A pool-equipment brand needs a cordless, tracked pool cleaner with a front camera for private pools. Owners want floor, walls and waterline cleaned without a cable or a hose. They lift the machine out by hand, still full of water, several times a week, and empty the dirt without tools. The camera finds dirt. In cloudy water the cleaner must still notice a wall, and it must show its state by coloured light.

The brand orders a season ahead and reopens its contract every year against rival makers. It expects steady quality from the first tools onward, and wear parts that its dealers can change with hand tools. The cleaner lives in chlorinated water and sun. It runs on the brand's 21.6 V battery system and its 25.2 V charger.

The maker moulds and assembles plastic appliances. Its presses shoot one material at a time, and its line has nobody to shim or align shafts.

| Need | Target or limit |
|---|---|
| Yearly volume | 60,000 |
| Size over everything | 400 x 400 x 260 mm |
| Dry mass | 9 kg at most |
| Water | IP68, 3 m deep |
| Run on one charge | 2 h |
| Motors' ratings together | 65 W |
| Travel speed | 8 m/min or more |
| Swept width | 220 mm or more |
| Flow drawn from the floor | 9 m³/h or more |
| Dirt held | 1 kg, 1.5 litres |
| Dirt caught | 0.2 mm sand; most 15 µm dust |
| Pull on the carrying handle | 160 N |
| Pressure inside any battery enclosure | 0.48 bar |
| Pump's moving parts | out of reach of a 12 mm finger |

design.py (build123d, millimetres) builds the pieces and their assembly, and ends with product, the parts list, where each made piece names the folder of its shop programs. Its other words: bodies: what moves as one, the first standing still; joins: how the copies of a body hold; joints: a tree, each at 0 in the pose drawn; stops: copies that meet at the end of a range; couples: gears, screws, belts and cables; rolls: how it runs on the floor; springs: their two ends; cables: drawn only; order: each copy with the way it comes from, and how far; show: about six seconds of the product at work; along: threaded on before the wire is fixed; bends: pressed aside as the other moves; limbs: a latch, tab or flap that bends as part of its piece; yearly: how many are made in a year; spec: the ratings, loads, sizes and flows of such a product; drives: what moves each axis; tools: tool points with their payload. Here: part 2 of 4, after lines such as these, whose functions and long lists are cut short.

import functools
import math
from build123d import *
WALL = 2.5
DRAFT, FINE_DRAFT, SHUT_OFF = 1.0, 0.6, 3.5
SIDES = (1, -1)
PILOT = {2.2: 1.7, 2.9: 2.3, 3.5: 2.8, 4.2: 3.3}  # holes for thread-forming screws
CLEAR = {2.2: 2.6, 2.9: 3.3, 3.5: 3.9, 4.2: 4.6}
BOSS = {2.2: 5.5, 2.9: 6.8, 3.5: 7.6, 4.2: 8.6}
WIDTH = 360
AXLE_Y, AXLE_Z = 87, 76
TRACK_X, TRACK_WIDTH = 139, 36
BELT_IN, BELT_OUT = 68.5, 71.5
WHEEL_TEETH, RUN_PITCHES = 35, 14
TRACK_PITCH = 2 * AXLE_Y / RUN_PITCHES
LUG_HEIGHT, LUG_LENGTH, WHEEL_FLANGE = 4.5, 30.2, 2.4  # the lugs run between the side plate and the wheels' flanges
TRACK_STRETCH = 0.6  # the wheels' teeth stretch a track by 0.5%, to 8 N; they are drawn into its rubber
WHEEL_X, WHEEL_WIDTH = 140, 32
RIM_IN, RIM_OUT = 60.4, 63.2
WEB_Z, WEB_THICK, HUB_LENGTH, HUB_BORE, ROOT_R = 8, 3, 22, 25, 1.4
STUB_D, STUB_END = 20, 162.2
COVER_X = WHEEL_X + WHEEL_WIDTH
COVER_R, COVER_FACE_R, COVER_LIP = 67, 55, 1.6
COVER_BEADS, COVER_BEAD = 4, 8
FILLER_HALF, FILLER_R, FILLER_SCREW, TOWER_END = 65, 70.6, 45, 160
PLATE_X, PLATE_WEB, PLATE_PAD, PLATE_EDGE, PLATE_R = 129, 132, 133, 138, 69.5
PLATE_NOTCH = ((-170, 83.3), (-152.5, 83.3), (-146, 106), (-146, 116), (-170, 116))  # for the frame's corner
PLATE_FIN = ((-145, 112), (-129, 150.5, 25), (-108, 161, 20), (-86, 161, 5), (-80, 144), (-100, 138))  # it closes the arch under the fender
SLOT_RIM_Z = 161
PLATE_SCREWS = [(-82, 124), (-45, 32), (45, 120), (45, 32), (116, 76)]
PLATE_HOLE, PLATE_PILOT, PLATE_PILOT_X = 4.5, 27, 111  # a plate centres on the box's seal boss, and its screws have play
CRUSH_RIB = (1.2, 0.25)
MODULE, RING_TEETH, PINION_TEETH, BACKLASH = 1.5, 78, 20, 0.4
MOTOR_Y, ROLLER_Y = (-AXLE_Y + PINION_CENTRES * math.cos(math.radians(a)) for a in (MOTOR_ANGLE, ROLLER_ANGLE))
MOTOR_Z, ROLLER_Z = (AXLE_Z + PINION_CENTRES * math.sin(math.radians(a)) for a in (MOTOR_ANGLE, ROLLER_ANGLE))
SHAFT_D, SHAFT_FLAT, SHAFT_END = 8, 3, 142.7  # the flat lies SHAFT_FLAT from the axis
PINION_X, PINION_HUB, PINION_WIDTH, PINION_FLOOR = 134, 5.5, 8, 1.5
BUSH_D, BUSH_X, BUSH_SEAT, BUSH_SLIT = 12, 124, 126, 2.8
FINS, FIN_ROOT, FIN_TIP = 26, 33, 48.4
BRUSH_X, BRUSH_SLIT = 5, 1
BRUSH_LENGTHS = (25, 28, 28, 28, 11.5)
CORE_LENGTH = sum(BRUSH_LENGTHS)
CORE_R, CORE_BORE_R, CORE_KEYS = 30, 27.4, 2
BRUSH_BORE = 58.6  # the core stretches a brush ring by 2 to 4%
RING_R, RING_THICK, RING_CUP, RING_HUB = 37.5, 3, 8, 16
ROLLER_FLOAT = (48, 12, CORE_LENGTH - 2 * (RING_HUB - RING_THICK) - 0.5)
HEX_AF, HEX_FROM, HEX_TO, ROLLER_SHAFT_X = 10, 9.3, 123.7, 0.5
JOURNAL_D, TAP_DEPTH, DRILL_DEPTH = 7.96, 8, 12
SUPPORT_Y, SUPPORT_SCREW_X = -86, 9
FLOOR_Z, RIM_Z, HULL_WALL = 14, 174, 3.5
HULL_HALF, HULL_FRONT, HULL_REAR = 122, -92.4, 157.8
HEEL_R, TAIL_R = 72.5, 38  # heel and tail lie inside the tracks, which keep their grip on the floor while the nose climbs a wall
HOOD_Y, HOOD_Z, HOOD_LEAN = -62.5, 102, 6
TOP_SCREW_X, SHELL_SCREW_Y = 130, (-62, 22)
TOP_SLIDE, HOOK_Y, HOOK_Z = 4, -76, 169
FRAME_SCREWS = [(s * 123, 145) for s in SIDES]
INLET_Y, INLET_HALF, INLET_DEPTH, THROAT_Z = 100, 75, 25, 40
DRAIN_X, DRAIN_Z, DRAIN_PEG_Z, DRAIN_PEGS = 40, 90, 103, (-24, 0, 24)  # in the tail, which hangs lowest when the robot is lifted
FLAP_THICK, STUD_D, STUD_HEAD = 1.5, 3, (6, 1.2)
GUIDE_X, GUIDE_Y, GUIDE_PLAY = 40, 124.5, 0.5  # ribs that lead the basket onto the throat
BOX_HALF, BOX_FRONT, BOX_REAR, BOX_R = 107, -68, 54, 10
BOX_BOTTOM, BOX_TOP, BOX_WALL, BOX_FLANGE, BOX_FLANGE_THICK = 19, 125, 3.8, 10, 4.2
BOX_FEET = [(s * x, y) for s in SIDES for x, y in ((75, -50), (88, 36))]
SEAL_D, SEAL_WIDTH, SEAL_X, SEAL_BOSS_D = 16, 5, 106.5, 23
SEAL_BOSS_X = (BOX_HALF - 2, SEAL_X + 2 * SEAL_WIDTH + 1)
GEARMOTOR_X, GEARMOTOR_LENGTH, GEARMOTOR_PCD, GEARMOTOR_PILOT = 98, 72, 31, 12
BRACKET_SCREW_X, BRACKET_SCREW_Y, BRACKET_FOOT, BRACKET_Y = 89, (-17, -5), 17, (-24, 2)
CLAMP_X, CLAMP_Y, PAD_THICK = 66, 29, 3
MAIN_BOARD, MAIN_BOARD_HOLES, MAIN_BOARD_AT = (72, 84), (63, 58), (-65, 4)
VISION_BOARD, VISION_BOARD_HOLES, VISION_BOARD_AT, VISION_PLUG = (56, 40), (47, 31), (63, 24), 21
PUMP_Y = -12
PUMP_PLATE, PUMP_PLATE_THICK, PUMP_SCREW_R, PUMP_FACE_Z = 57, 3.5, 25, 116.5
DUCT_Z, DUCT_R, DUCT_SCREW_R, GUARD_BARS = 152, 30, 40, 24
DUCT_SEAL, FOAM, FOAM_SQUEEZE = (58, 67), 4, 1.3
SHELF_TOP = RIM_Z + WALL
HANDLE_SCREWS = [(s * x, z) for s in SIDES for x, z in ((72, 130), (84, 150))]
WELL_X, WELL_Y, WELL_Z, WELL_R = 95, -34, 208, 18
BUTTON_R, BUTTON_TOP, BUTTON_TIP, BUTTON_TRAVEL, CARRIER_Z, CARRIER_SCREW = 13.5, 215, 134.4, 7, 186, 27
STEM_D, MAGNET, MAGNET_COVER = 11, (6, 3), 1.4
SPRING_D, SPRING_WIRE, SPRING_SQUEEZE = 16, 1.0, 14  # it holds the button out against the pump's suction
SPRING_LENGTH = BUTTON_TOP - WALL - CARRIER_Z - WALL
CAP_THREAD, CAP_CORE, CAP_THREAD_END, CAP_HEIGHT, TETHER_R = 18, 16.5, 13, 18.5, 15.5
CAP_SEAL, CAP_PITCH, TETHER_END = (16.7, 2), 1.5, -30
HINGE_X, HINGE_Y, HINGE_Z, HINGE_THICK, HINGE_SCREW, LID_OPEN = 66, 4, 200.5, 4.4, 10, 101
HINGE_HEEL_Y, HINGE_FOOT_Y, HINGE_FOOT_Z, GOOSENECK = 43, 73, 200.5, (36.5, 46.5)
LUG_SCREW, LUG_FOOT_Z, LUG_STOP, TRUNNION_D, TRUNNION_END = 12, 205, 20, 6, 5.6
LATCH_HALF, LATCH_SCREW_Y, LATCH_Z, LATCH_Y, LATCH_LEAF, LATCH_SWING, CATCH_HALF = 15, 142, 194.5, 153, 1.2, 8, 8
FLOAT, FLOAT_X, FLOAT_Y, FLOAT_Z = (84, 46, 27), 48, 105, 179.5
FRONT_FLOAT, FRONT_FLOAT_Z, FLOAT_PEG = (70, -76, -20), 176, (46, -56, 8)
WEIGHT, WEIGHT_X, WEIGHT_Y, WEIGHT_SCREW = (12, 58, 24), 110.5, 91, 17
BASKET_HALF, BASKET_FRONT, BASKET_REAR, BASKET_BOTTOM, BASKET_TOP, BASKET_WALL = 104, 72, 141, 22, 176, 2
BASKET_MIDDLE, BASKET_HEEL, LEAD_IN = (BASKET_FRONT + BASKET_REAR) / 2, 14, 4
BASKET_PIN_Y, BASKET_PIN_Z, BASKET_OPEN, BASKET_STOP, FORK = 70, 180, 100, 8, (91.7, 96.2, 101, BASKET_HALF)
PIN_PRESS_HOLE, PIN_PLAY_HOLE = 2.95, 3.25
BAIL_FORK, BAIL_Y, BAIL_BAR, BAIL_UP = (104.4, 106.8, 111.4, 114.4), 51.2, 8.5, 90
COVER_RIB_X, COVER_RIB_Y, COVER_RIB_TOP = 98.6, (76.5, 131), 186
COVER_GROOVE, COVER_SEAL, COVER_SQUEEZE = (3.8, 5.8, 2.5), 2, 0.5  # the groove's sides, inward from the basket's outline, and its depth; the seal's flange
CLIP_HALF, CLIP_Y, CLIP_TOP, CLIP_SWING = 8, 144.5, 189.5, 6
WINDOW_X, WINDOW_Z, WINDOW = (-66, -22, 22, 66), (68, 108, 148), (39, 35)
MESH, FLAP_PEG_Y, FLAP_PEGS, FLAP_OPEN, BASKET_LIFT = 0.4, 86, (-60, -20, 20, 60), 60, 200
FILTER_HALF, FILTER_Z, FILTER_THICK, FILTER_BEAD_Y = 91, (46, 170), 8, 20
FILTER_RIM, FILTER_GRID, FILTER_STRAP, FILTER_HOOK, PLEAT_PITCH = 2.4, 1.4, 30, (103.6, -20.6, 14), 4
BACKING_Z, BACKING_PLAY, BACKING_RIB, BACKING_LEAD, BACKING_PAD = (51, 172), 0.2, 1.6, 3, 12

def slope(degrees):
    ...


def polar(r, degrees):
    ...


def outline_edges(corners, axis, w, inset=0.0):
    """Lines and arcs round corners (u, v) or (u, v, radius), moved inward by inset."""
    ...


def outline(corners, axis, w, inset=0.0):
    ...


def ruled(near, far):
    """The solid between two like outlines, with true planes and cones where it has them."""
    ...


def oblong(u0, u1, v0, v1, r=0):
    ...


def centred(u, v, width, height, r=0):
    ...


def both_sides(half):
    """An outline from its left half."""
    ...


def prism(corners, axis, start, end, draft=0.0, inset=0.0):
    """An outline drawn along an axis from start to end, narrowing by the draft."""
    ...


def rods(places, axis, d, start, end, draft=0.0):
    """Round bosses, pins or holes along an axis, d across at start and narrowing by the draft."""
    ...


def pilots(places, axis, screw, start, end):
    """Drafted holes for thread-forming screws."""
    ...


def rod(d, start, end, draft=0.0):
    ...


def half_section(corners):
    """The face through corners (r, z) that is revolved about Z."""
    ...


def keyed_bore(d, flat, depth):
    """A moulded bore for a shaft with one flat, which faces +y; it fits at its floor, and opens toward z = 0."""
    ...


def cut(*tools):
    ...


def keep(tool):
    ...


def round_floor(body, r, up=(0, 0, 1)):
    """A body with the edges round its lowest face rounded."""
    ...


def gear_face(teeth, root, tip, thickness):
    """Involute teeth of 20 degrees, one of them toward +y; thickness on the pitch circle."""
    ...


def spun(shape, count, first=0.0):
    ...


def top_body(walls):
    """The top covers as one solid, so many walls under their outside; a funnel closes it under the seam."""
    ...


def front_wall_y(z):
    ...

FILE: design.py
def make_button():
    top, flange = BUTTON_TOP - WELL_Z, -WALL
    tip = BUTTON_TIP - WELL_Z
    seat = tip + MAGNET_COVER + MAGNET[1]
    with BuildPart() as button:
        revolve(half_section([(0, top), (BUTTON_R - 0.15, top, 1.2), (BUTTON_R, flange), (BUTTON_R + 2, flange), (BUTTON_R + 2, flange - 2),
                              (BUTTON_R - 2, flange - 2), (BUTTON_R - 2.2, top - WALL, 1.1), (0, top - WALL)]), Axis.Z)
        # The stem brings a potted magnet down to the Hall switch in the sealed box: 2.7 mT at rest, 11 mT when pressed
        add(rod(STEM_D, top - WALL, tip, 0.5))
        fillet(button.edges().filter_by_position(Axis.Z, top - WALL, top - WALL).sort_by(SortBy.LENGTH)[0], 1.1)
        cut(rod(MAGNET[0] + 0.8, tip, seat, 0.5), rod(MAGNET[0] - 0.6, seat, top - WALL, 0.5))
    return button.part


def make_magnet_potting():
    with BuildPart() as potting:
        add(rod(MAGNET[0] + 0.8, 0, MAGNET_COVER + MAGNET[1], 0.5))
        cut(rod(MAGNET[0], MAGNET_COVER, MAGNET_COVER + MAGNET[1]))
    return potting.part


def make_button_carrier():
    stop = WELL_Z - WALL - 2 - BUTTON_TRAVEL - CARRIER_Z
    with BuildPart() as carrier:
        with BuildSketch():
            Circle(BUTTON_R + 1)
            SlotCenterToCenter(2 * CARRIER_SCREW, 10, rotation=90)
            with Locations([(0, s * CARRIER_SCREW) for s in SIDES]):
                Circle(CLEAR[3.5] / 2, mode=Mode.SUBTRACT)
        extrude(amount=WALL)
        add(rod(2 * BUTTON_R + 2, WALL, stop, DRAFT))
        cut(rod(2 * BUTTON_R - 2.4, WALL, stop, -DRAFT))
        fillet(carrier.faces().filter_by(Plane.XY).group_by(Axis.Z)[1].sort_by_distance((0, 0, WALL))[0].edges(), 1.2)
        cut(rod(STEM_D + 0.1, 0, WALL))
    return carrier.part


def make_button_spring():
    with BuildPart() as spring:
        add(rod(SPRING_D, 0, SPRING_LENGTH))
        cut(rod(SPRING_D - 2 * SPRING_WIRE, 0, SPRING_LENGTH))
    return spring.part


def make_charge_cap():
    with BuildPart() as cap:
        revolve(half_section([(0, CAP_HEIGHT), (11.3, CAP_HEIGHT, 1.5), (11.7, 8), (12.8, 7), (13, 0.5), (11.3, 0.5), (11.3, 2.4),
                              (CAP_THREAD / 2, 2.4), (CAP_THREAD / 2, CAP_THREAD_END), (CAP_CORE / 2, CAP_THREAD_END), (CAP_CORE / 2, CAP_HEIGHT - WALL),
                              (0, CAP_HEIGHT - WALL)]), Axis.Z)  # M18 x 1.5
        add(spun(prism(centred(13.1, 0, 2, 1.6, 0.6), "z", 0.5, 7, DRAFT), 28) + spun(prism(centred(11.6, 0, 2, 1.6, 0.6), "z", 6.5, 15.5, DRAFT), 14))
        add([rod(4, CAP_HEIGHT, CAP_HEIGHT + 1.6), rod(5.8, CAP_HEIGHT + 1.6, CAP_HEIGHT + 4, 15)])
    return cap.part


def make_tether():
    """Its eye swivels under the cap's knob; its tail slides out of the deck as far as the barb."""
    with BuildPart() as tether:
        with BuildSketch(Plane.XY.offset(CAP_HEIGHT + 0.1)):
            Circle(4.6)
            Rectangle(TETHER_R + 0.8, 4.4, align=(Align.MIN, Align.CENTER))
            Circle(2.25, mode=Mode.SUBTRACT)
        extrude(amount=1.2)
        add(prism(centred(TETHER_R, 0, 1.6, 4.4), "z", CAP_HEIGHT + 0.1, TETHER_END, 0.3))
        add(prism(both_sides([(2.9, TETHER_END + 4), (1.2, TETHER_END - 1)]), "x", TETHER_R - 0.55, TETHER_R + 0.55))
    return tether.part


def make_cap_seal():
    with BuildPart() as seal:
        with BuildSketch():
            Circle(CAP_SEAL[0] / 2)
        extrude(amount=CAP_SEAL[1])
    return seal.part


WEIGHT_HOLES = [(0, s * WEIGHT_SCREW) for s in SIDES]
WEIGHT_SCREWS = [(s * WEIGHT_X, WEIGHT_Y + y) for s in SIDES for _, y in WEIGHT_HOLES]


def make_trim_weight():
    with BuildPart() as weight:
        with BuildSketch():
            Rectangle(*WEIGHT[:2])
        extrude(amount=WEIGHT[2])
        cut(rods(WEIGHT_HOLES, "z", 4, 0, TAP_DEPTH), rods(WEIGHT_HOLES, "z", 3.3, 0, DRILL_DEPTH))  # M4
    return weight.part


def make_float():
    with BuildPart() as block:
        add(prism(centred(0, 0, *FLOAT[:2], 6), "z", 0, FLOAT[2], DRAFT))
        fillet(block.faces().sort_by(Axis.Z)[-1].edges(), 3)
    return block.part


def make_front_float():
    """It lies against the deck, and reaches round the duct"""
    half, front, rear = FRONT_FLOAT
    with BuildPart() as block:
        add(prism(oblong(-half, half, front, rear, 8), "z", FRONT_FLOAT_Z, 226, DRAFT) & top_body(1.04))
        cut(rods([(0, PUMP_Y)], "z", DUCT_SEAL[1] + 3, FRONT_FLOAT_Z, 226, -DRAFT), rods([(s * FLOAT_PEG[0], FLOAT_PEG[1]) for s in SIDES], "z", FLOAT_PEG[2] - 1, FRONT_FLOAT_Z, 226, -FINE_DRAFT))
    return block.part


def slotted_foot(y, z, length, spread, shift=0):
    """A foot across the piece, with a slot for a screw at each end."""
    for s in SIDES:
        add(prism(centred(y + shift, z + WALL / 2, length, WALL), "x", 0, s * (spread + 4), 0.5))
    slots(y, z, spread)


def slots(y, z, spread, d=2.9):
    for s in SIDES:
        near, far, half = s * (spread - CLEAR[d] / 2), s * (spread + 8), CLEAR[d] / 2
        cut(prism([(near, y - half, half - 0.1), (far, y - half - 0.2), (far, y + half + 0.2), (near, y + half, half - 0.1)], "z", z - 0.5, z + WALL + 0.5))


def make_hinge_arm():
    """A gooseneck that swings clear of the shell's edge; its nub ends the lid's travel. Origin: the pivot"""
    foot, reach, (inner, outer), spoke = HINGE_FOOT_Z - HINGE_Z, LUG_FOOT_Z - HINGE_Z, GOOSENECK, -LID_OPEN - 6
    heel, toe = HINGE_HEEL_Y - HINGE_Y - 2, HINGE_FOOT_Y - HINGE_Y + 6
    with BuildPart() as arm:
        with BuildSketch(Plane.YZ):
            with BuildLine():
                CenterArc((0, 0), inner, spoke, -spoke)
                CenterArc((0, 0), outer, spoke, -spoke - 14)
                Polyline(polar(outer, -14), (toe, foot), (toe, foot + 1), (heel, foot + 1), (inner, 0))
                Line(polar(inner, spoke), polar(outer, spoke))
            make_face()
            Circle(5.2)
            with Locations(Rot(0, 0, spoke)):
                Polygon((0, -5), (outer - 6, -5), (outer - 0.5, 0.5), (inner + 2, 5), (0, 5), align=None)
            with Locations(Rot(0, 0, -LID_OPEN) * Pos(LUG_STOP, reach / 2)):
                Rectangle(6, reach)
        extrude(amount=HINGE_THICK / 2, both=True)
        add(rods([(0, 0)], "x", TRUNNION_D, -TRUNNION_END, TRUNNION_END))
        cut(*(rods([(0, 0)], "x", 2.4, 0, s * TRUNNION_END, -DRAFT) for s in SIDES))
        slotted_foot(HINGE_FOOT_Y - HINGE_Y, foot, toe - heel, HINGE_SCREW, shift=(heel + toe) / 2 - HINGE_FOOT_Y + HINGE_Y)
    return arm.part


def lug_hollow():
    """The gap for the arm, and the pockets in which its trunnions lie."""
    half, r = HINGE_THICK / 2 + 0.1, TRUNNION_D / 2 + 0.15
    pocket = [(-r, -r, r - 0.05), (r, -r, r - 0.05), (r + 0.2, 9), (-r - 0.2, 9)]
    return [prism(oblong(-half, half, -10, LUG_STOP - 5), "z", -8, 9, -SHUT_OFF),
            prism(pocket, "x", -7, 7) & prism(centred(0, 0, 2 * TRUNNION_END + 0.5, 10), "z", -4, 9, -FINE_DRAFT)]


def make_hinge_lug():
    """A fork under the shell; the arm's nub meets the bar at its rear"""
    foot = LUG_FOOT_Z - HINGE_Z
    with BuildPart() as lug:
        add(prism(oblong(-LUG_SCREW - 4.5, LUG_SCREW + 4.5, -6.5, LUG_STOP + 4, 3), "z", foot, foot + WALL))
        add(prism(centred(0, 0, 16.4, 11.6), "z", foot, -5.8, DRAFT) & prism(oblong(-6, 6, -5.7, 20, 5), "x", -9, 9))
        cut(lug_hollow(), rods([(s * LUG_SCREW, 0) for s in SIDES], "z", CLEAR[2.9], foot, foot + WALL))
    return lug.part


def make_latch():
    """A leaf that fills the gap in the lid's rib; its catch hooks under the shelf, and a finger's push frees it"""
    y, back, z, catch, sill = LATCH_Y, LATCH_Y + LATCH_LEAF, LATCH_Z, RIM_Z - 0.2, SHELF_TOP + 0.3
    side = [(LATCH_SCREW_Y - 4.5, z + WALL), (LATCH_SCREW_Y + 5, z + WALL), (back, z + 1.2, 2.4), (back, sill), (y, sill), (y, z, 1.2), (LATCH_SCREW_Y - 4.5, z)]
    hook = [(y + 0.05, sill + 1), (back - 0.05, sill + 1), (back - 0.05, catch), (back + 1.7, catch), (back + 1.7, catch - 0.6), (back - 0.2, catch - 3.2), (y + 0.05, catch - 3.2)]
    with BuildPart() as latch:
        add([prism(profile, "x", 0, s * half, 0.5) for profile, half in ((side, LATCH_HALF), (hook, CATCH_HALF)) for s in SIDES])
        slots(LATCH_SCREW_Y, z, HINGE_SCREW)
    return latch.part


# ---------------------------------------------------------------- Tracks, wheels and rollers; Z is the axle, pointing outward

def track_places(phase):
    """A place at each pitch round the track, from its nose; each one's +x points out of the loop."""
    arc, run = WHEEL_TEETH / 4, RUN_PITCHES
    for s in (k + phase for k in range(WHEEL_TEETH + 2 * run)):
        first, second = min(max(s - arc, 0), run), min(max(s - 3 * arc - run, 0), run)
        yield Pos(0, (first - second) * TRACK_PITCH - AXLE_Y) * Rot(0, 0, (s - first - second) * 360 / WHEEL_TEETH - 90)


def make_track():
    cleat = prism([(BELT_OUT - 0.5, -2.4), (AXLE_Z, -1.4, 0.7), (AXLE_Z, 1.4, 0.7), (BELT_OUT - 0.5, 2.4)], "z", 0, TRACK_WIDTH - 0.4)
    cleat &= prism([(BELT_IN, -1), (AXLE_Z + 1, -1), (AXLE_Z + 1, TRACK_WIDTH - 3.4), (BELT_OUT + 2, TRACK_WIDTH - 0.6), (BELT_IN, TRACK_WIDTH - 0.6)], "y", -4, 4)
    lug = prism([(BELT_IN + 0.5, -3.7), (BELT_IN + 0.5, 3.7), (BELT_IN - LUG_HEIGHT, 2.6), (BELT_IN - LUG_HEIGHT, -2.6)], "z", 0, LUG_LENGTH)
    with BuildPart() as track:
        with BuildSketch():
            SlotCenterToCenter(2 * AXLE_Y, 2 * BELT_OUT, rotation=90)
            SlotCenterToCenter(2 * AXLE_Y, 2 * BELT_IN, rotation=90, mode=Mode.SUBTRACT)
        extrude(amount=TRACK_WIDTH)
        add([place * cleat for place in track_places(0)] + [place * lug for place in track_places(0.5)])
    return track.part


def wheel(geared):
    """Six-spoked wheel whose teeth take the track's lugs; its flange stands as high as the teeth"""
    top, web, lean, tip = WHEEL_WIDTH, WEB_Z + WEB_THICK, slope(FINE_DRAFT), BELT_IN + TRACK_STRETCH
    flange, under_web = top - WHEEL_FLANGE, (RIM_IN - 0.1, WEB_Z) if geared else (RIM_IN - 0.1, WEB_Z, ROOT_R)
    flank = [(RIM_OUT - 1.2, 3.6), (RIM_OUT - 0.4, 3.6), (RIM_OUT - 0.15, 1.65, ROOT_R), (tip, 1.3)]
    with BuildPart() as part:
        revolve(half_section([(RIM_OUT - flange * lean, 0), (RIM_OUT, flange, ROOT_R), (tip + 0.05, flange), (tip + 0.05, top), (RIM_IN + 0.7, top),
                              (RIM_IN + 0.2, top - 1), (RIM_IN + 0.2, top - 2.4), (RIM_IN + 0.75, top - 2.45), (RIM_IN + 0.75, top - 4.4), (RIM_IN + 0.15, top - 5.6),
                              (RIM_IN - 0.1, web, ROOT_R), (15.2, web, ROOT_R), (15, HUB_LENGTH), (HUB_BORE / 2 - HUB_LENGTH * lean, HUB_LENGTH),
                              (HUB_BORE / 2, 0), (15.1, 0), (15.2, WEB_Z, ROOT_R), under_web, (RIM_IN, 0)]), Axis.Z)
        add(spun(prism(flank + [(c[0], -c[1], *c[2:]) for c in flank[::-1]], "z", flange, 0, 0.5), WHEEL_TEETH, -90))
        cut(prism(centred(HUB_BORE / 2 - 0.2, 0, 2.3, 2.8), "z", 0, HUB_LENGTH, FINE_DRAFT))
        add(spun(prism(oblong(14, RIM_IN + 0.6, -0.9, 0.9), "z", web - 0.5, HUB_LENGTH - 2, FINE_DRAFT), 6, 30))
        cut(rods([polar(39, 60 * k) for k in range(6)], "z", 24, WEB_Z - 1, web + 1))
        if geared:
            pitch = MODULE * RING_TEETH / 2
            with BuildSketch():
                Circle(RIM_IN + 1)
                add(gear_face(RING_TEETH, pitch - 0.85 * MODULE, pitch + 1.15 * MODULE, (math.pi * MODULE + BACKLASH) / 2), mode=Mode.SUBTRACT)
            extrude(amount=WEB_Z)
    return part.part


def make_drive_wheel():
    return wheel(True)


def make_idler():
    return wheel(False)


def make_wheel_bush():
    """Its play lets sand wash through; the track's tension keeps it to one side of the stub."""
    bore, shrink, flange = STUB_D / 2 + 0.14, HUB_LENGTH * slope(FINE_DRAFT), WHEEL_X - PLATE_EDGE - 0.3
    with BuildPart() as bush:
        revolve(half_section([(bore + 0.5, -flange), (15, -flange), (15, 0), (HUB_BORE / 2 + 0.04, 0), (HUB_BORE / 2 + 0.04 - shrink, HUB_LENGTH - 0.6),
                              (HUB_BORE / 2 - 0.6, HUB_LENGTH), (bore - shrink, HUB_LENGTH), (bore, 0.5 - flange)]), Axis.Z)
        add(prism(centred(HUB_BORE / 2 - 0.2, 0, 2, 2.5), "z", 0, HUB_LENGTH - 2, FINE_DRAFT))  # a key, for when the press fit has crept
    return bush.part


def make_hub_cap():
    with BuildPart() as cap:
        with BuildSketch():
            Circle(16)
            Circle(CLEAR[4.2] / 2, mode=Mode.SUBTRACT)
        extrude(amount=WALL)
        chamfer(cap.faces().sort_by(Axis.Z)[-1].outer_wire().edges(), 0.8)
    return cap.part


def make_wheel_cover():
    face = WIDTH / 2 - COVER_X
    with BuildPart() as cover:
        revolve(half_section([(0, face), (COVER_FACE_R, face), (COVER_R - 0.1, 3.6, 1), (COVER_R, COVER_LIP), (RIM_IN + 1.8, COVER_LIP - 0.1), (RIM_IN + 1.8, 0), (RIM_IN + 0.05, -0.05),
                              (RIM_IN + 0.05, -4.9), (RIM_IN - 0.3, -5.6), (RIM_IN - 1.3, -5.6), (RIM_IN - 1.5, 4), (COVER_FACE_R - 0.5, face - WALL), (0, face - WALL)]), Axis.Z)
        # Short beads on the skirt snap into the wheel's rim; their backs slope, so that the cover can be prised off to reach the hub screw
        bead = half_section([(RIM_IN - 0.5, -1.8), (RIM_IN + 0.6, -2.9), (RIM_IN + 0.6, -3.7), (RIM_IN - 0.5, -5.5)])
        add(spun(Solid.revolve(bead, 360, Axis.Z) & prism(centred(RIM_IN, 0, 4, COVER_BEAD), "z", 0, -6), COVER_BEADS))
    return cover.part


def make_side_filler():
    wheels, screws = [(0, s * AXLE_Y) for s in SIDES], [(s * FILLER_SCREW, 0) for s in SIDES]
    plan = centred(0, 0, 2 * FILLER_HALF, 104)
    with BuildPart() as filler:
        add([prism(plan, "z", 0, 4, 8), prism(plan, "z", 0, -8, DRAFT)])
        cut(rods(wheels, "z", 2 * FILLER_R, 0, 4, -8), rods(wheels, "z", 2 * FILLER_R, 0, -8, -DRAFT))
        arch = Solid.revolve(half_section([(0, -8), (FILLER_R + 2, -8), (FILLER_R + 2.15, 0, 1), (FILLER_R + 4, 0), (FILLER_R + 4, 1), (0, 1)]), 360, Axis.Z)
        cut(round_floor(prism(plan, "z", -8, 0, DRAFT, 2), 1, (0, 0, -1)) - [Pos(at) * arch for at in wheels])
        cut([prism(centred(s * FILLER_HALF, 0, 8, 120), "z", 0.4 - WHEEL_FLANGE, -9, -DRAFT) for s in SIDES])  # room for the track's lugs
        # The sunken waist, and the drain slot along its foot
        cut(prism(plan, "z", 4, 2.2, 40, 1.6) - rods(wheels, "z", 2 * FILLER_R + 14, 4, 2, -66))
        cut(prism(centred(FILLER_HALF - 5.5, 0, 2, 52, 0.9), "z", -1, 3))
        add(rods(screws, "z", BOSS[3.5], 0.5, TOWER_END - COVER_X, DRAFT))
        cut(pilots(screws, "z", 3.5, TOWER_END - COVER_X, 0))
    return filler.part


def make_pinion():
    pitch, top, seat = MODULE * PINION_TEETH / 2, PINION_HUB + PINION_WIDTH, SHAFT_END - PINION_X
    with BuildPart() as pinion:
        with BuildSketch(Plane.XY.offset(PINION_HUB)):
            add(gear_face(PINION_TEETH, pitch - 1.25 * MODULE, pitch + 0.9 * MODULE, (math.pi * MODULE - BACKLASH) / 2))
        extrude(amount=PINION_WIDTH)
        cut(rod(21.6, PINION_HUB, top - WALL, DRAFT))
        add(rod(13, 0, top - 1, -FINE_DRAFT))
        cut(keyed_bore(SHAFT_D, SHAFT_FLAT, seat), rod(4.4, seat, top), rod(8.8, top, seat + PINION_FLOOR, DRAFT))
    return pinion.part


def make_shaft_bush():
    """A slit bush that clips into the side plate; with it out, the roller's shaft can be drawn"""
    length, barb, r = PLATE_WEB - BUSH_X, BUSH_SEAT - PLATE_WEB - 0.15, BUSH_D / 2
    with BuildPart() as bush:
        revolve(half_section([(4.5, 1.7), (7.5, 1.7), (7.5, 0), (r, 0), (r, barb), (r + 0.45, barb), (r + 0.45, barb - 0.5), (r - 0.3, -length),
                              (4.5, -length), (SHAFT_D / 2 + 0.18, 0.4 - length), (SHAFT_D / 2 + 0.1, 1.3)]), Axis.Z)
        cut(prism(centred(0, 0, BUSH_SLIT, 20), "x", 0, 8, -DRAFT))
    return bush.part


STUBS = [(s * AXLE_Y, AXLE_Z) for s in SIDES]
TOWERS = [(0, AXLE_Z + s * FILLER_SCREW) for s in SIDES]
SHAFTS = [(MOTOR_Y, MOTOR_Z), (ROLLER_Y, ROLLER_Z)]


def make_left_side_plate():
    web, plan = PLATE_WEB, centred(0, AXLE_Z, 2 * (AXLE_Y + PLATE_R), 2 * PLATE_R, PLATE_R)
    with BuildPart() as plate:
        add([prism(plan, "x", PLATE_X, PLATE_EDGE, DRAFT), prism(PLATE_FIN, "x", PLATE_X, PLATE_X + WALL, DRAFT)])
        cut(round_floor(prism(plan, "x", PLATE_EDGE, web, DRAFT, WALL), WALL / 2, (1, 0, 0)), prism(PLATE_NOTCH, "x", PLATE_X, PLATE_EDGE, -DRAFT))
        # Ribs, the wheels' stubs, the filler's towers and the seats of the bushes
        ribs = [centred(y, AXLE_Z, 1.8, 2 * PLATE_R - 3) for y in (-AXLE_Y + 14, -22, 22, AXLE_Y)] + [oblong(-22, AXLE_Y, AXLE_Z - 0.9, AXLE_Z + 0.9)]
        add([prism(rib, "x", web - 0.5, PLATE_EDGE - 1, DRAFT) for rib in ribs])
        # A rim that lies against the chassis and shuts the slot of the motor's shaft
        reach = PLATE_PILOT / 2 + 4.5
        rim = [(MOTOR_Y - reach, MOTOR_Z - reach, 16), (MOTOR_Y + reach, MOTOR_Z - reach, 16), (MOTOR_Y + reach, MOTOR_Z + 8, 16), (MOTOR_Y + 9.5, MOTOR_Z + 40),
               (MOTOR_Y + 9.5, SLOT_RIM_Z, 9), (MOTOR_Y - 9.5, SLOT_RIM_Z, 9), (MOTOR_Y - 9.5, MOTOR_Z + 40), (MOTOR_Y - reach, MOTOR_Z + 8, 16)]
        wall = [(HULL_HALF + 0.2 + (z - FLOOR_Z) * slope(FINE_DRAFT), z) for z in (FLOOR_Z, RIM_Z)]
        add([prism(rim, "x", PLATE_X, web, DRAFT), prism(rim, "x", PLATE_X, HULL_HALF, DRAFT) - prism(rim, "x", PLATE_X, HULL_HALF, -DRAFT, 2)
             - prism([*wall, (0, RIM_Z), (0, FLOOR_Z)], "y", -AXLE_Y, 0)])
        # The sleeve slips over the box's seal boss, and its three crush ribs bring the shaft's bush in line with the seals
        boss, (rib_d, proud) = SEAL_BOSS_D - 2 * (PLATE_PILOT_X - SEAL_BOSS_X[0]) * slope(DRAFT), CRUSH_RIB
        crush = [(MOTOR_Y + u, MOTOR_Z + v) for u, v in (polar((boss + rib_d) / 2, 90 + 120 * k) for k in range(3))]
        add(rods(SHAFTS[:1], "x", PLATE_PILOT, PLATE_X, PLATE_PILOT_X, FINE_DRAFT))
        cut(rods(SHAFTS[:1], "x", boss + 2 * proud, PLATE_PILOT_X, PLATE_X, DRAFT))
        add(rods(crush, "x", rib_d, PLATE_PILOT_X, PLATE_X, -DRAFT))
        cut(rods(SHAFTS[:1], "x", boss + 1.7, PLATE_PILOT_X, PLATE_PILOT_X + 2, 30))
        add(rods(STUBS, "x", 30, web - 0.5, PLATE_EDGE, DRAFT) + rods(STUBS, "x", STUB_D, PLATE_EDGE, STUB_END, FINE_DRAFT)
            + rods(TOWERS, "x", 14.5, web - 0.5, TOWER_END, DRAFT) + rods(SHAFTS, "x", 17, PLATE_X, BUSH_SEAT, DRAFT)
            + rods(PLATE_SCREWS, "x", 9, web - 0.5, PLATE_PAD, DRAFT))
        cut(rods(STUBS, "x", 25, PLATE_X, PLATE_EDGE - WALL, DRAFT), rods(STUBS, "x", STUB_D - 5, PLATE_X + 1, STUB_END - WALL, FINE_DRAFT),
            rods(TOWERS, "x", 9.8, PLATE_X, TOWER_END - WALL, DRAFT))
        add(rods(STUBS, "x", BOSS[4.2], STUB_END - 1, STUB_END - 14, DRAFT))
        cut(pilots(STUBS, "x", 4.2, STUB_END - 14, STUB_END), rods(TOWERS, "x", CLEAR[3.5], TOWER_END - 3, TOWER_END),
            rods(SHAFTS, "x", BUSH_D + 0.04, BUSH_SEAT, web), rods(PLATE_SCREWS, "x", PLATE_HOLE, PLATE_X, PLATE_PAD))
    return plate.part


def make_right_side_plate():
    with BuildPart() as plate:
        add(mirror(make_left_side_plate(), Plane.YZ, mode=Mode.PRIVATE))
    return plate.part


def brush_ring(length):
    fin = prism([(FIN_ROOT - 0.5, -0.75), (FIN_TIP, -0.6), (FIN_TIP, 0.6), (FIN_ROOT - 0.5, 0.75)], "z", 0, length - BRUSH_SLIT, 0.5)
    with BuildPart() as brush:
        add([rod(2 * FIN_ROOT, 0, length, 0.5), *spun(fin, FINS, 90)])
        cut(rod(BRUSH_BORE, 0, length, 0.5), spun(prism(centred(CORE_R, 0, 3.4, 3.4), "z", 0, length, 0.5), CORE_KEYS, 90))
    return brush.part


def make_first_brush():
    return brush_ring(BRUSH_LENGTHS[0])


def make_middle_brush():
    return brush_ring(BRUSH_LENGTHS[1])


def make_last_brush():
    return brush_ring(BRUSH_LENGTHS[-1])


def make_roller_core():
    half = CORE_LENGTH / 2
    with BuildPart() as core:
        add(rod(2 * CORE_R + 0.6, 0, half, 0.5))
        cut(rod(2 * CORE_BORE_R, half, 0, 0.5))
        add(spun(prism(oblong(CORE_BORE_R - 3, CORE_R + 1.6, -1.4, 1.4), "z", 0, half, 0.5), CORE_KEYS, 90))
        mirror(about=Plane.XY)
    return core.part


def hexagon(across):
    return [polar(across / math.sqrt(3), 60 * k) for k in range(6)]


def make_roller_ring():
    """It slips into the core, and its slots take the core's keys; the centre support and the side plate keep it there."""
    spigot = CORE_BORE_R - 0.2
    with BuildPart() as end:
        revolve(half_section([(9.6, 0), (RING_R, 0, 1), (RING_R, RING_THICK, 1), (spigot, RING_THICK), (spigot - 0.08, 10), (spigot - 0.6, 11),
                              (spigot - 2.2, 11), (spigot - 2.4, RING_THICK), (12, RING_THICK), (11.8, RING_CUP + WALL), (8, RING_CUP + WALL),
                              (7.8, RING_HUB), (0, RING_HUB), (0, RING_CUP), (9.4, RING_CUP)]), Axis.Z)
        # The shaft's hexagon, the keys' slots, and holes through which the core floods
        cut(prism(hexagon(HEX_AF + 0.25), "z", RING_CUP, RING_HUB, FINE_DRAFT), spun(prism(centred(CORE_BORE_R - 1, 0, 5, 2.2), "z", RING_THICK, 12, -DRAFT), CORE_KEYS, 90),
            rods([polar(20, 45 + 90 * k) for k in range(4)], "z", 6, 0, RING_THICK))
    return end.part


def make_roller_float():
    outside, bore, length = ROLLER_FLOAT
    with BuildPart() as tube:
        with BuildSketch():
            Circle(outside / 2)
            Circle(bore / 2, mode=Mode.SUBTRACT)
        extrude(amount=length / 2, both=True)
    return tube.part


def make_roller_shaft():
    with BuildPart() as shaft:
        add(rod(JOURNAL_D, ROLLER_SHAFT_X, SHAFT_END))
        chamfer(shaft.edges().filter_by(GeomType.CIRCLE), 0.5)
        add(prism(hexagon(HEX_AF), "z", HEX_FROM, HEX_TO))
        cut(prism(oblong(-5, 5, SHAFT_FLAT, 5), "z", PINION_X, SHAFT_END), rod(4, SHAFT_END, SHAFT_END - TAP_DEPTH), rod(3.3, SHAFT_END, SHAFT_END - DRILL_DEPTH))  # M4
    return shaft.part


def hood_y(z):
    return HOOD_Y - z * slope(HOOD_LEAN)


def make_centre_support():
    foot = HOOD_Z - WALL
    with BuildPart() as support:
        heel = [(hood_y(z), z) for z in (66, 80)]  # it bears on the chassis
        add(prism([(ROLLER_Y - 13, ROLLER_Z - 4, 7), (ROLLER_Y + 8, ROLLER_Z - 14, 7), *heel, (SUPPORT_Y + 7, foot - 1), (SUPPORT_Y + 6, foot + 1), (SUPPORT_Y - 7, foot + 1)], "x", -1.6, 1.6))
        add([hub for s in SIDES for hub in rods([(ROLLER_Y, ROLLER_Z)], "x", 14, 0, s * (HEX_FROM - 0.3), DRAFT)])
        slotted_foot(SUPPORT_Y, foot, 14, SUPPORT_SCREW_X)
        cut(*(rods([(ROLLER_Y, ROLLER_Z)], "x", SHAFT_D + 0.2, 0, s * HEX_FROM, -0.5) for s in SIDES))
    return support.part


# ---------------------------------------------------------------- Chassis and basket

def rear_wall_y(z):
    return HULL_REAR + (z - FLOOR_Z) * slope(DRAFT)

def tub(walls):
    """The chassis as a solid, so many walls inside its outer face; the rollers' hood is left free, and the heel curves round the idlers' axis."""
    inset, rows = walls * HULL_WALL, []
    for z in (FLOOR_Z + inset, RIM_Z + inset):
        half = HULL_HALF + (z - FLOOR_Z) * slope(FINE_DRAFT)
        rows.append(outline_edges(both_sides(((half, front_wall_y(z), 6), (half, rear_wall_y(z), TAIL_R))), "z", z, inset))
    hood = [(-140, 0), (HOOD_Y, 0), (hood_y(HOOD_Z), HOOD_Z, 6), (-140, HOOD_Z)]
    heel = prism(oblong(AXLE_Y, 200, 0, AXLE_Z), "x", -140, 140) - rods([(AXLE_Y, AXLE_Z)], "x", 2 * (HEEL_R - inset), -140, 140)
    body = (ruled(*rows) - prism(hood, "x", -140, 140, 0, -inset) - heel).solid()
    floor, roof = body.faces().filter_by(Plane.XY).sort_by(Axis.Z)[:2]
    return body.fillet(HULL_WALL * (1.2 - 0.7 * walls), [*floor.edges(), roof.edges().sort_by(Axis.Y)[0]])


def inlet(inset, top=THROAT_Z):
    return prism(centred(0, INLET_Y, 2 * INLET_HALF, INLET_DEPTH, 4), "z", FLOOR_Z, top, DRAFT, inset)


def side_pilots(side):
    return rods(PLATE_SCREWS, "x", PILOT[3.5], side * 160, side * 118)


def handle_holes():
    return rods(HANDLE_SCREWS, "y", CLEAR[3.5], -130, HULL_FRONT + 4.4)


def shaft_slot(side):
    """The motor's shaft comes down through this slot with the sealed box; the side plate's sleeve passes its eye."""
    slot = [(MOTOR_Y - 6, RIM_Z + 1), (MOTOR_Y - 5, MOTOR_Z), (MOTOR_Y + 5, MOTOR_Z), (MOTOR_Y + 6, RIM_Z + 1)]
    return prism(slot, "x", side * 117, side * 140, -FINE_DRAFT) + rods(SHAFTS[:1], "x", PLATE_PILOT + 1.2, side * 117, side * 140, -FINE_DRAFT)


def hook_lug(side):
    return prism(oblong(HOOK_Y + 0.3, HOOK_Y + 6.2, HOOK_Z, RIM_Z + 1), "x", side * HULL_HALF, side * (TOP_SCREW_X + 4), 0.5)


def drain_holes():
    return [prism(centred(s * DRAIN_X + x, DRAIN_Z, 25, 12, 3), "y", HULL_REAR - 4, HULL_REAR + 6, -DRAFT) for s in SIDES for x in (-15, 15)]


def backing_edge(wall, way, foot, head, lead=BACKING_LEAD):
    """Corners (y, z) of a rib's edge along the fine filter on that wall of the basket, and of its lead-in."""
    edge = [(wall - way * (FILTER_THICK + BACKING_PLAY - basket_lean(z)), z) for z in (foot, head)]
    return edge + [(edge[1][0] - way * lead, head + lead)]


def backing_ribs(corners):
    """A pair of drafted ribs in line with the bars of a fine filter's frame."""
    top = max(z for _, z in corners)
    return [prism(corners, "x", s * GUIDE_X - 3, s * GUIDE_X + 3) & prism(centred(s * GUIDE_X, 0, BACKING_RIB, 400), "z", top, 0, -FINE_DRAFT) for s in SIDES]


def basket_guides():
    """Tapered ribs on the side walls; ribs on the rear wall back the rear fine filter, and ribs on the floor the front one's lower edge."""
    side = [(BASKET_HALF + GUIDE_PLAY - basket_lean(z), z) for z in (FLOOR_Z, 55)] + [(HULL_HALF, 88), (HULL_HALF, FLOOR_Z)]
    (low, high), lead, foot = BACKING_Z, BACKING_LEAD / 2, BASKET_BOTTOM - 1
    rear = backing_edge(BASKET_REAR, -1, FLOOR_Z, high, lead) + [(HULL_REAR + 2, high + lead), (HULL_REAR + 2, FLOOR_Z)]
    front = [(BOX_REAR - 1, FLOOR_Z), (INLET_Y, FLOOR_Z), (INLET_Y, foot), (BASKET_FRONT, foot), *backing_edge(BASKET_FRONT, 1, THROAT_Z, low), (BOX_REAR, low + BACKING_LEAD)]
    ribs = [prism([(s * x, z) for x, z in side], "y", GUIDE_Y - 3, GUIDE_Y + 3) & prism(centred(0, GUIDE_Y, 300, 1.4), "z", 90, 0, -0.5) for s in SIDES]
    ribs += [prism(rear, "x", s * GUIDE_X - 3, s * GUIDE_X + 3) & prism(centred(s * GUIDE_X, 150, 1.2, 40), "z", RIM_Z, 0, -0.5) for s in SIDES]
    return [rib & tub(0.5) for rib in ribs + backing_ribs(front)]


def studs(places, axis, seat, staked):
    """The studs that hold a flap: heat-staked over it, or as they are moulded."""
    top, (head, height) = seat + FLAP_THICK, STUD_HEAD
    if not staked:
        return rods(places, axis, STUD_D, seat - 1, top + height * (head / STUD_D) ** 2)
    return rods(places, axis, STUD_D, seat - 1, top) + rods(places, axis, head, top, top + height)


def make_chassis(staked=True):
    support = [(s * SUPPORT_SCREW_X, SUPPORT_Y) for s in SIDES]
    with BuildPart() as chassis:
        add(tub(0))
        for s in SIDES:
            add([hook_lug(s), *rods(PLATE_SCREWS, "x", BOSS[3.5], s * 121, s * PLATE_X, DRAFT)])
        add([prism(centred(x - math.copysign(2.5, x), y - 4, 15, 17, 4.5), "z", RIM_Z, HOOK_Z, DRAFT) for x, y in FRAME_SCREWS])
        cut(tub(1), prism(centred(0, 0, 400, 400), "z", RIM_Z, RIM_Z + 5))
        # Throat, guide ribs and scraper of the inlet
        add([inlet(-2), prism(centred(0, INLET_Y + 15.5, 190, 1.8), "z", FLOOR_Z + 1, 7, DRAFT)])
        add([prism(oblong(s * x - 0.9, s * x + 0.9, -52, INLET_Y - 20), "z", FLOOR_Z + 1, 10, DRAFT) for s in SIDES for x in (20, 56, 104)])
        add(basket_guides() + studs([(s * DRAIN_X + x, DRAIN_PEG_Z) for s in SIDES for x in DRAIN_PEGS], "y", rear_wall_y(DRAIN_PEG_Z), staked))
        add(rods(support, "z", BOSS[2.9], HOOD_Z + 1, HOOD_Z + 10, DRAFT))
        cut(inlet(0), drain_holes(), rods(WEIGHT_SCREWS, "z", 4.5, FLOOR_Z, FLOOR_Z + HULL_WALL))
        cut(rods(support, "z", PILOT[2.9], HOOD_Z, HOOD_Z + 8), rods(BOX_FEET, "z", CLEAR[3.5], FLOOR_Z, FLOOR_Z + HULL_WALL), handle_holes())
        cut(rods(FRAME_SCREWS, "z", CLEAR[3.5], HOOK_Z, RIM_Z, -DRAFT), *(side_pilots(s) for s in SIDES))
        cut([shaft_slot(s) for s in SIDES])
    return chassis.part


DRAIN_FLAP = oblong(-32, 32, -5, 23, 3)
INLET_FLAP = oblong(-76, 76, -5, 30, 3)
FLAP_HOLE = STUD_D + 0.2


def flap(corners, pegs):
    with BuildPart() as part:
        with BuildSketch():
            add(Face(outline(corners, "z", 0)))
            with Locations([(x, 0) for x in pegs]):
                Circle(FLAP_HOLE / 2, mode=Mode.SUBTRACT)
        extrude(amount=FLAP_THICK, dir=(0, 0, 1))
    return part.part


def make_drain_flap():
    return flap(DRAIN_FLAP, DRAIN_PEGS)


def make_inlet_flap():
    return flap(INLET_FLAP, FLAP_PEGS)


BASKET_PLAN = oblong(-BASKET_HALF, BASKET_HALF, BASKET_FRONT, BASKET_REAR, 8)
COLLAR = centred(0, INLET_Y, 2 * INLET_HALF + 8.3, INLET_DEPTH + 8.3, 8.15)


def basket_body(inset):
    """The basket as a solid, so far inside its outer face; its lower rear edge is bevelled to clear the chassis's heel."""
    toe = BASKET_REAR - basket_lean(BASKET_BOTTOM) - BASKET_HEEL - BASKET_BOTTOM
    return prism(BASKET_PLAN, "z", BASKET_TOP, BASKET_BOTTOM + inset, FINE_DRAFT, inset) & prism([(0, 0), (toe, 0), (toe + 200, 200), (0, 200)], "x", -120, 120, 0, inset)


def collar(inset, top):
    """It sits on the chassis's throat, which its funnel finds from 4 mm off."""
    return prism(COLLAR, "z", BASKET_BOTTOM, top, DRAFT, inset) + prism(COLLAR, "z", BASKET_BOTTOM, BASKET_BOTTOM + 2 * LEAD_IN, 30, inset - LEAD_IN)


def basket_lean(z):
    return (BASKET_TOP - z) * slope(FINE_DRAFT)


def basket_pin_holes(d=PIN_PRESS_HOLE):
    return [hole for s in SIDES for hole in rods([(BASKET_PIN_Y, BASKET_PIN_Z)], "x", d, s * (FORK[3] + 1), s * (FORK[0] - 0.5))]


def bail_pin_holes(d=PIN_PRESS_HOLE):
    return [hole for s in SIDES for hole in rods([(BASKET_MIDDLE, BASKET_PIN_Z)], "x", d, s * (BAIL_FORK[3] + 1), s * (BAIL_FORK[0] - 0.2))]


def filter_beads():
    """The fine filters' clips hook behind these."""
    plans = [oblong(s * (BASKET_HALF - 4), s * (BASKET_HALF + 1.2), y - 1.8, y + 1.8) for s in SIDES for y in (BASKET_FRONT + FILTER_BEAD_Y, BASKET_REAR - FILTER_BEAD_Y)]
    return [prism(plan, "z", BASKET_TOP, WINDOW_Z[1] - FILTER_STRAP / 2 - 4, FINE_DRAFT) for plan in plans]


def filter_seats(wall, way):
    """Ramps that lead the basket into its bay and carry a fine filter, and stops over it; without the filter, two pads bear on its backing ribs."""
    low, high, root, tip = FILTER_Z[0] - 0.1, FILTER_Z[1] + 0.3, wall + 2.6 * way, wall - 5.5 * way
    ramp = prism([(root, low - 9.5), (tip, low - 1.5), (tip, low), (root, low + 0.1)], "x", -FILTER_HALF, FILTER_HALF)
    places = [s * x for s in SIDES for x in (GUIDE_X, FILTER_HALF - 8)]
    return ([ramp & prism(centred(x, low, 2, 30), "y", root, tip, DRAFT) for x in places]
            + [prism(oblong(x - 1, x + 1, high, BASKET_TOP - 1), "y", wall + way, wall - 4 * way, DRAFT) for x in places]
            + [prism(centred(s * GUIDE_X, high + BASKET_WALL / 2, BACKING_PAD, BASKET_WALL), "y", wall + way, wall - FILTER_THICK * way, DRAFT) for s in SIDES])


def ear(y, x0, x1):
    return (prism(centred(y, BASKET_PIN_Z - 3, 7.8, 14, 3.7), "x", min(x0, x1) - 1, max(x0, x1) + 1)
            & prism(oblong(x0, x1, y - 3.8, y + 3.8), "z", BASKET_TOP - 0.5, BASKET_PIN_Z + 5, FINE_DRAFT))


def basket_windows(wall, way):
    return [prism(centred(x, z, *WINDOW, 3), "y", wall - way, wall + 5 * way, DRAFT) for x in WINDOW_X for z in WINDOW_Z]


def make_basket(staked=True):
    seat, tip, rim = THROAT_Z + BASKET_WALL, BASKET_PIN_Y - BASKET_STOP - 2, BASKET_TOP - BASKET_WALL
    with BuildPart() as basket:
        add([basket_body(0), *filter_beads()])
        # The rim, with an eye for the cover's clip
        add([prism(centred(0, BASKET_MIDDLE, 176, BASKET_REAR - BASKET_FRONT + 9.4), "z", BASKET_TOP, rim),
             prism(oblong(-CLIP_HALF - 3.5, CLIP_HALF + 3.5, BASKET_MIDDLE, CLIP_Y + 4.2, 2), "z", BASKET_TOP, rim)])
        cut(prism(oblong(-CLIP_HALF - 0.5, CLIP_HALF + 0.5, CLIP_Y - 2.1, CLIP_Y + 1.7), "z", BASKET_TOP, rim))
        for s in SIDES:
            # A ledge on a gusset carries the fork of the cover's hinge and stops the cover; another carries and stops the bail
            add(prism(oblong(s * FORK[0], s * (FORK[3] - 0.1), BASKET_TOP - 4.5, BASKET_TOP + 1), "y", BASKET_FRONT + 7, tip, 0.5) & prism(centred(0, 0, 400, 400), "z", 0, BASKET_TOP))
            add(prism(oblong(s * 100.6, s * 103.4, 150, BASKET_TOP - 3), "y", BASKET_FRONT + 7, tip, 0.5)
                & prism([(tip + 1, BASKET_TOP), (tip + 1, BASKET_TOP - 5), (BASKET_FRONT + 5, 151), (BASKET_FRONT + 9, 151), (BASKET_FRONT + 9, BASKET_TOP)], "x", -110, 110))
            add(prism(oblong(s * (BASKET_HALF - 1), s * (BAIL_FORK[3] + 0.1), BASKET_MIDDLE - 18, BASKET_MIDDLE + 18), "z", BASKET_TOP, BASKET_TOP - WALL))
            add([ear(BASKET_PIN_Y, s * (FORK[0] + 0.3), s * FORK[1]), ear(BASKET_PIN_Y, s * FORK[2], s * (FORK[3] - 0.4)),
                 ear(BASKET_MIDDLE, s * BAIL_FORK[0], s * BAIL_FORK[1]), ear(BASKET_MIDDLE, s * BAIL_FORK[2], s * BAIL_FORK[3])])
        cut(basket_body(BASKET_WALL))
        for wall, way in ((BASKET_FRONT, 1), (BASKET_REAR, -1)):
            add([piece - basket_body(BASKET_WALL / 2) for piece in filter_seats(wall, way)])
            cut(basket_windows(wall, way))
        # The collar carries the inlet flap
        add(collar(0, seat) & basket_body(BASKET_WALL / 2))
        cut(collar(BASKET_WALL, THROAT_Z), prism(oblong(-72, 72, FLAP_PEG_Y + 5, INLET_Y + 11, 3), "z", THROAT_Z - 1, seat + 1))
        add(studs([(x, FLAP_PEG_Y) for x in FLAP_PEGS], "z", seat, staked))
        cut(basket_pin_holes(), bail_pin_holes())
    return basket.part


def make_bail():
    """It folds forward, clear of the cover; upright, the square ends of its arms stand on the basket's ledges."""
    inner, outer, end = BAIL_FORK[1] + 0.3, BAIL_FORK[2] - 0.3, BASKET_MIDDLE + BASKET_PIN_Z - BASKET_TOP
    top, bar = 2 * BASKET_PIN_Z - BASKET_TOP, BAIL_Y + BAIL_BAR
    plan = both_sides([(inner, bar, 2), (inner, end), (outer, end), (outer, BAIL_Y, 9)])
    with BuildPart() as bail:
        add([prism(plan, "z", BASKET_PIN_Z, z, FINE_DRAFT) for z in (BASKET_TOP, top)])
        keep(prism([(BAIL_Y - 1, BASKET_TOP), (end + 0.1, BASKET_TOP, 5), (end + 0.1, top), (BAIL_Y - 1, top)], "x", -120, 120))
        cut(bail_channel(0), bail_pin_holes(PIN_PLAY_HOLE))
    return bail.part


def bail_channel(grow):
    return prism(oblong(1 - BAIL_FORK[1], BAIL_FORK[1] - 1, BAIL_Y + BASKET_WALL, BAIL_Y + BAIL_BAR - BASKET_WALL, 2), "z", BASKET_TOP, BASKET_PIN_Z + 2, DRAFT, -grow)


CLIP_CATCH, CLIP_THICK = BASKET_TOP - BASKET_WALL - 0.2, 1.5


def make_basket_cover():
    y, z, top, (inner, outer) = BASKET_PIN_Y, BASKET_PIN_Z, BASKET_TOP + BASKET_WALL, (FORK[1] + 0.3, FORK[2] - 0.3)
    with BuildPart() as cover:
        add([prism(both_sides([(BASKET_HALF, y + 4.2), (BASKET_HALF, BASKET_REAR, 6)]), "z", BASKET_TOP, top), prism(oblong(-FORK[0], FORK[0], y + 2, y + 10), "z", BASKET_TOP, top)])
        # Two lips inside the basket's rim, with the seal's groove between them, and ribs on which the lid bears
        (near, far, depth), lip = COVER_GROOVE, 1.2
        add([prism(BASKET_PLAN, "z", BASKET_TOP, BASKET_TOP - depth, DRAFT, edge) - prism(BASKET_PLAN, "z", BASKET_TOP, BASKET_TOP - depth, -DRAFT, edge + lip)
             for edge in (near - lip, far)])
        add([*(prism(centred(0, rib, 2 * COVER_RIB_X, 1.8), "z", top - 1, COVER_RIB_TOP, DRAFT) for rib in COVER_RIB_Y),
             *(prism(oblong(s * COVER_RIB_X - 1.3, s * COVER_RIB_X + 1.3, y + 2.5, BASKET_REAR - 4), "z", top - 1, COVER_RIB_TOP, DRAFT) for s in SIDES)])
        # The clip at the free edge: pinched, it lets go and is the cover's grip
        back, catch = CLIP_Y + CLIP_THICK, CLIP_CATCH
        clip = [(BASKET_REAR - 1.8, top - 1), (BASKET_REAR - 1.6, CLIP_TOP, 3), (back - 0.2, CLIP_TOP, 3), (back, catch), (back + 1, catch), (back + 1, catch - 0.6),
                (back - 0.4, catch - 3), (CLIP_Y, catch - 3), (CLIP_Y - 0.2, CLIP_TOP - 1.5, 1.5), (BASKET_REAR + 0.1, CLIP_TOP - 1.5, 1.5), (BASKET_REAR - 0.05, top - 1)]
        for end, draft in ((CLIP_TOP + 1, SHUT_OFF), (catch - 4, FINE_DRAFT)):
            add(prism(clip, "x", -CLIP_HALF - 1, CLIP_HALF + 1) & prism(centred(0, CLIP_Y, 2 * CLIP_HALF, 20), "z", BASKET_TOP, end, draft))
        # Knuckles, whose tails meet the basket's ledges when the cover stands open
        tip = [Vector(u, v).rotate(Axis.Z, -BASKET_OPEN) for u, v in ((-BASKET_STOP + 1, BASKET_TOP - z), (-BASKET_STOP - 1, BASKET_TOP - z), (-BASKET_STOP - 1, -0.5))]
        knuckle = [(y - 3.3, BASKET_TOP + 0.3, 3.2), *((y + p.X, z + p.Y) for p in tip), (y + 5, COVER_RIB_TOP - 0.5), (y + 8, top - 0.5), (y + 8, BASKET_TOP + 0.3)]
        add([prism(knuckle, "x", s * inner, s * outer, 0.5) & prism(oblong(s * inner, s * outer, 0, 200), "z", BASKET_TOP, 200, FINE_DRAFT) for s in SIDES])
        cut([hole & prism(oblong(-outer - 1, outer + 1, 0, 200), "z", 0, 200) for hole in basket_pin_holes(PIN_PLAY_HOLE)])
    return cover.part


def make_cover_seal():
    """Its root is pressed into the cover's groove; its flange bears on the basket's wall from inside, also when suction lifts the cover"""
    near, far, depth = COVER_GROOVE
    with BuildPart() as seal:
        add([prism(BASKET_PLAN, "z", 0, COVER_SEAL, 0, BASKET_WALL - COVER_SQUEEZE), prism(BASKET_PLAN, "z", 0, COVER_SEAL + depth, 0, near - 0.2)])
        cut(prism(BASKET_PLAN, "z", 0, COVER_SEAL + depth, 0, far + 0.2))
    return seal.part


def make_wall_mesh():
    with BuildPart() as mesh:
        Box(WINDOW_X[-1] - WINDOW_X[0] + WINDOW[0] + 8, MESH, WINDOW_Z[-1] - WINDOW_Z[0] + WINDOW[1] + 8, align=(Align.CENTER, Align.MIN, Align.CENTER))
    return mesh.part


FILTER_PLAN = centred(0, 0, 2 * FILTER_HALF, FILTER_Z[1] - FILTER_Z[0], 4)
STRAP_INSIDE = ((103.8, 0, 7.3), (105.2, -22.5), (109, -30))
STRAP_OUTSIDE = ((111, -30), (107, -22), (105.5, 1.8, 9.1))


def hook_eyes(grow=0.0):
    """The openings in the straps, through which the mould forms the hooks."""
    x, z, width = FILTER_HOOK
    return [prism(oblong(s * x, s * (x + 8), -width / 2, width / 2), "z", z - grow, 3, -SHUT_OFF, -grow) for s in SIDES]


def filter_hollow():
    return round_floor(prism(FILTER_PLAN, "z", 0, FILTER_THICK - FILTER_GRID, DRAFT, FILTER_RIM), FILTER_GRID / 2, (0, 0, -1))


def make_filter_frame():
    """Z points away from the basket's wall. A strap hooks round each corner of the basket; its tab is pulled outward to take the frame off."""
    (x, z, width), grid = FILTER_HOOK, FILTER_THICK - FILTER_GRID
    strap = [(FILTER_HALF - 1, 1.8), (FILTER_HALF - 1, 0), *STRAP_INSIDE, *STRAP_OUTSIDE]
    hook = [(x, z), (x + 2.4, z), (x + 3.8, z - 5), (x + 3.4, z - 5), (x, z - 0.6)]
    panes = ((5 - FILTER_HALF, -GUIDE_X - 3), (3 - GUIDE_X, GUIDE_X - 3), (GUIDE_X + 3, FILTER_HALF - 5))
    with BuildPart() as frame:
        add(prism(FILTER_PLAN, "z", 0, FILTER_THICK, DRAFT))
        chamfer(frame.faces().sort_by(Axis.Z)[-1].edges(), 1.5)
        cut(filter_hollow())
        cut([prism(oblong(x0, x1, FILTER_PLAN[0][1] + 5, FILTER_PLAN[2][1] - 5, 3), "z", grid, FILTER_THICK) for x0, x1 in panes])
        for s in SIDES:
            add(prism([(s * c[0], *c[1:]) for c in strap], "y", -FILTER_STRAP, FILTER_STRAP) & prism(centred(0, 0, 240, FILTER_STRAP), "z", -31, 3, DRAFT))
            add(prism([(s * u, w) for u, w in hook], "y", -width, width) & prism(centred(0, 0, 240, width), "z", z, z - 6, DRAFT))
        cut(hook_eyes())
    return frame.part


def make_fine_filter():
    """A pack of pleats, bonded into the frame with hot melt."""
    half, height, top = FILTER_HALF - 3, FILTER_PLAN[2][1] - FILTER_RIM - 0.15, FILTER_THICK - FILTER_GRID
    folds = [(u, top - 5.6 * (k % 2)) for k, u in enumerate(range(-half, half + 1, PLEAT_PITCH // 2))]
    with BuildPart() as pleats:
        add(prism(folds + [(u, w - 0.7) for u, w in folds[::-1]], "y", -height, height))
        keep(filter_hollow())
    return pleats.part


# ---------------------------------------------------------------- Sealed box and pump

BOX_PLAN = oblong(-BOX_HALF, BOX_HALF, BOX_FRONT, BOX_REAR, BOX_R)
BRACKET_SCREWS = [(s * BRACKET_SCREW_X, y) for s in SIDES for y in BRACKET_SCREW_Y]
CLAMP_SCREWS = [(s * CLAMP_X, CLAMP_Y) for s in SIDES]
PUMP_SCREWS = [(x, PUMP_Y + y) for x, y in (polar(PUMP_SCREW_R, 45 + 90 * k) for k in range(4))]
DUCT_SCREWS = [(x, PUMP_Y + y) for x, y in (polar(DUCT_SCREW_R, 45 + 90 * k) for k in range(4))]


def bolt_circle(d):
    return [polar(d / 2, 45 + 90 * k) for k in range(4)]


def board_holes(pitch, at=(0, 0)):
    return [(at[0] + s * pitch[0] / 2, at[1] + t * pitch[1] / 2) for s in SIDES for t in SIDES]


BOARD_SCREWS = board_holes(MAIN_BOARD_HOLES, MAIN_BOARD_AT) + board_holes(VISION_BOARD_HOLES, VISION_BOARD_AT)


def seal_bore(side):
    """Seat of two 8 x 16 x 5 lip seals, with a lead-in, and the gearmotor's pilot behind them."""
    axis, mouth_x = [(MOTOR_Y, MOTOR_Z)], SEAL_X + 2 * SEAL_WIDTH
    return (rods(axis, "x", GEARMOTOR_PILOT + 0.06, side * 100, side * SEAL_X) + rods(axis, "x", SEAL_D, side * SEAL_X, side * mouth_x)
            + rods(axis, "x", SEAL_D, side * mouth_x, side * (mouth_x + 1), -30))


def box_body(inset):
    """The box as a solid, so far inside its outer face; its lower front leans with the rollers' hood."""
    floor, r = BOX_BOTTOM + inset, 1.5 * BOX_WALL - inset
    low, high = ((hood_y(z) + HULL_WALL + 0.7 + inset, z) for z in (floor, 140))
    return round_floor(prism(BOX_PLAN, "z", BOX_TOP, floor, DRAFT, inset), r) & prism([(*low, r), high, (100, 140), (100, floor)], "x", -120, 120)
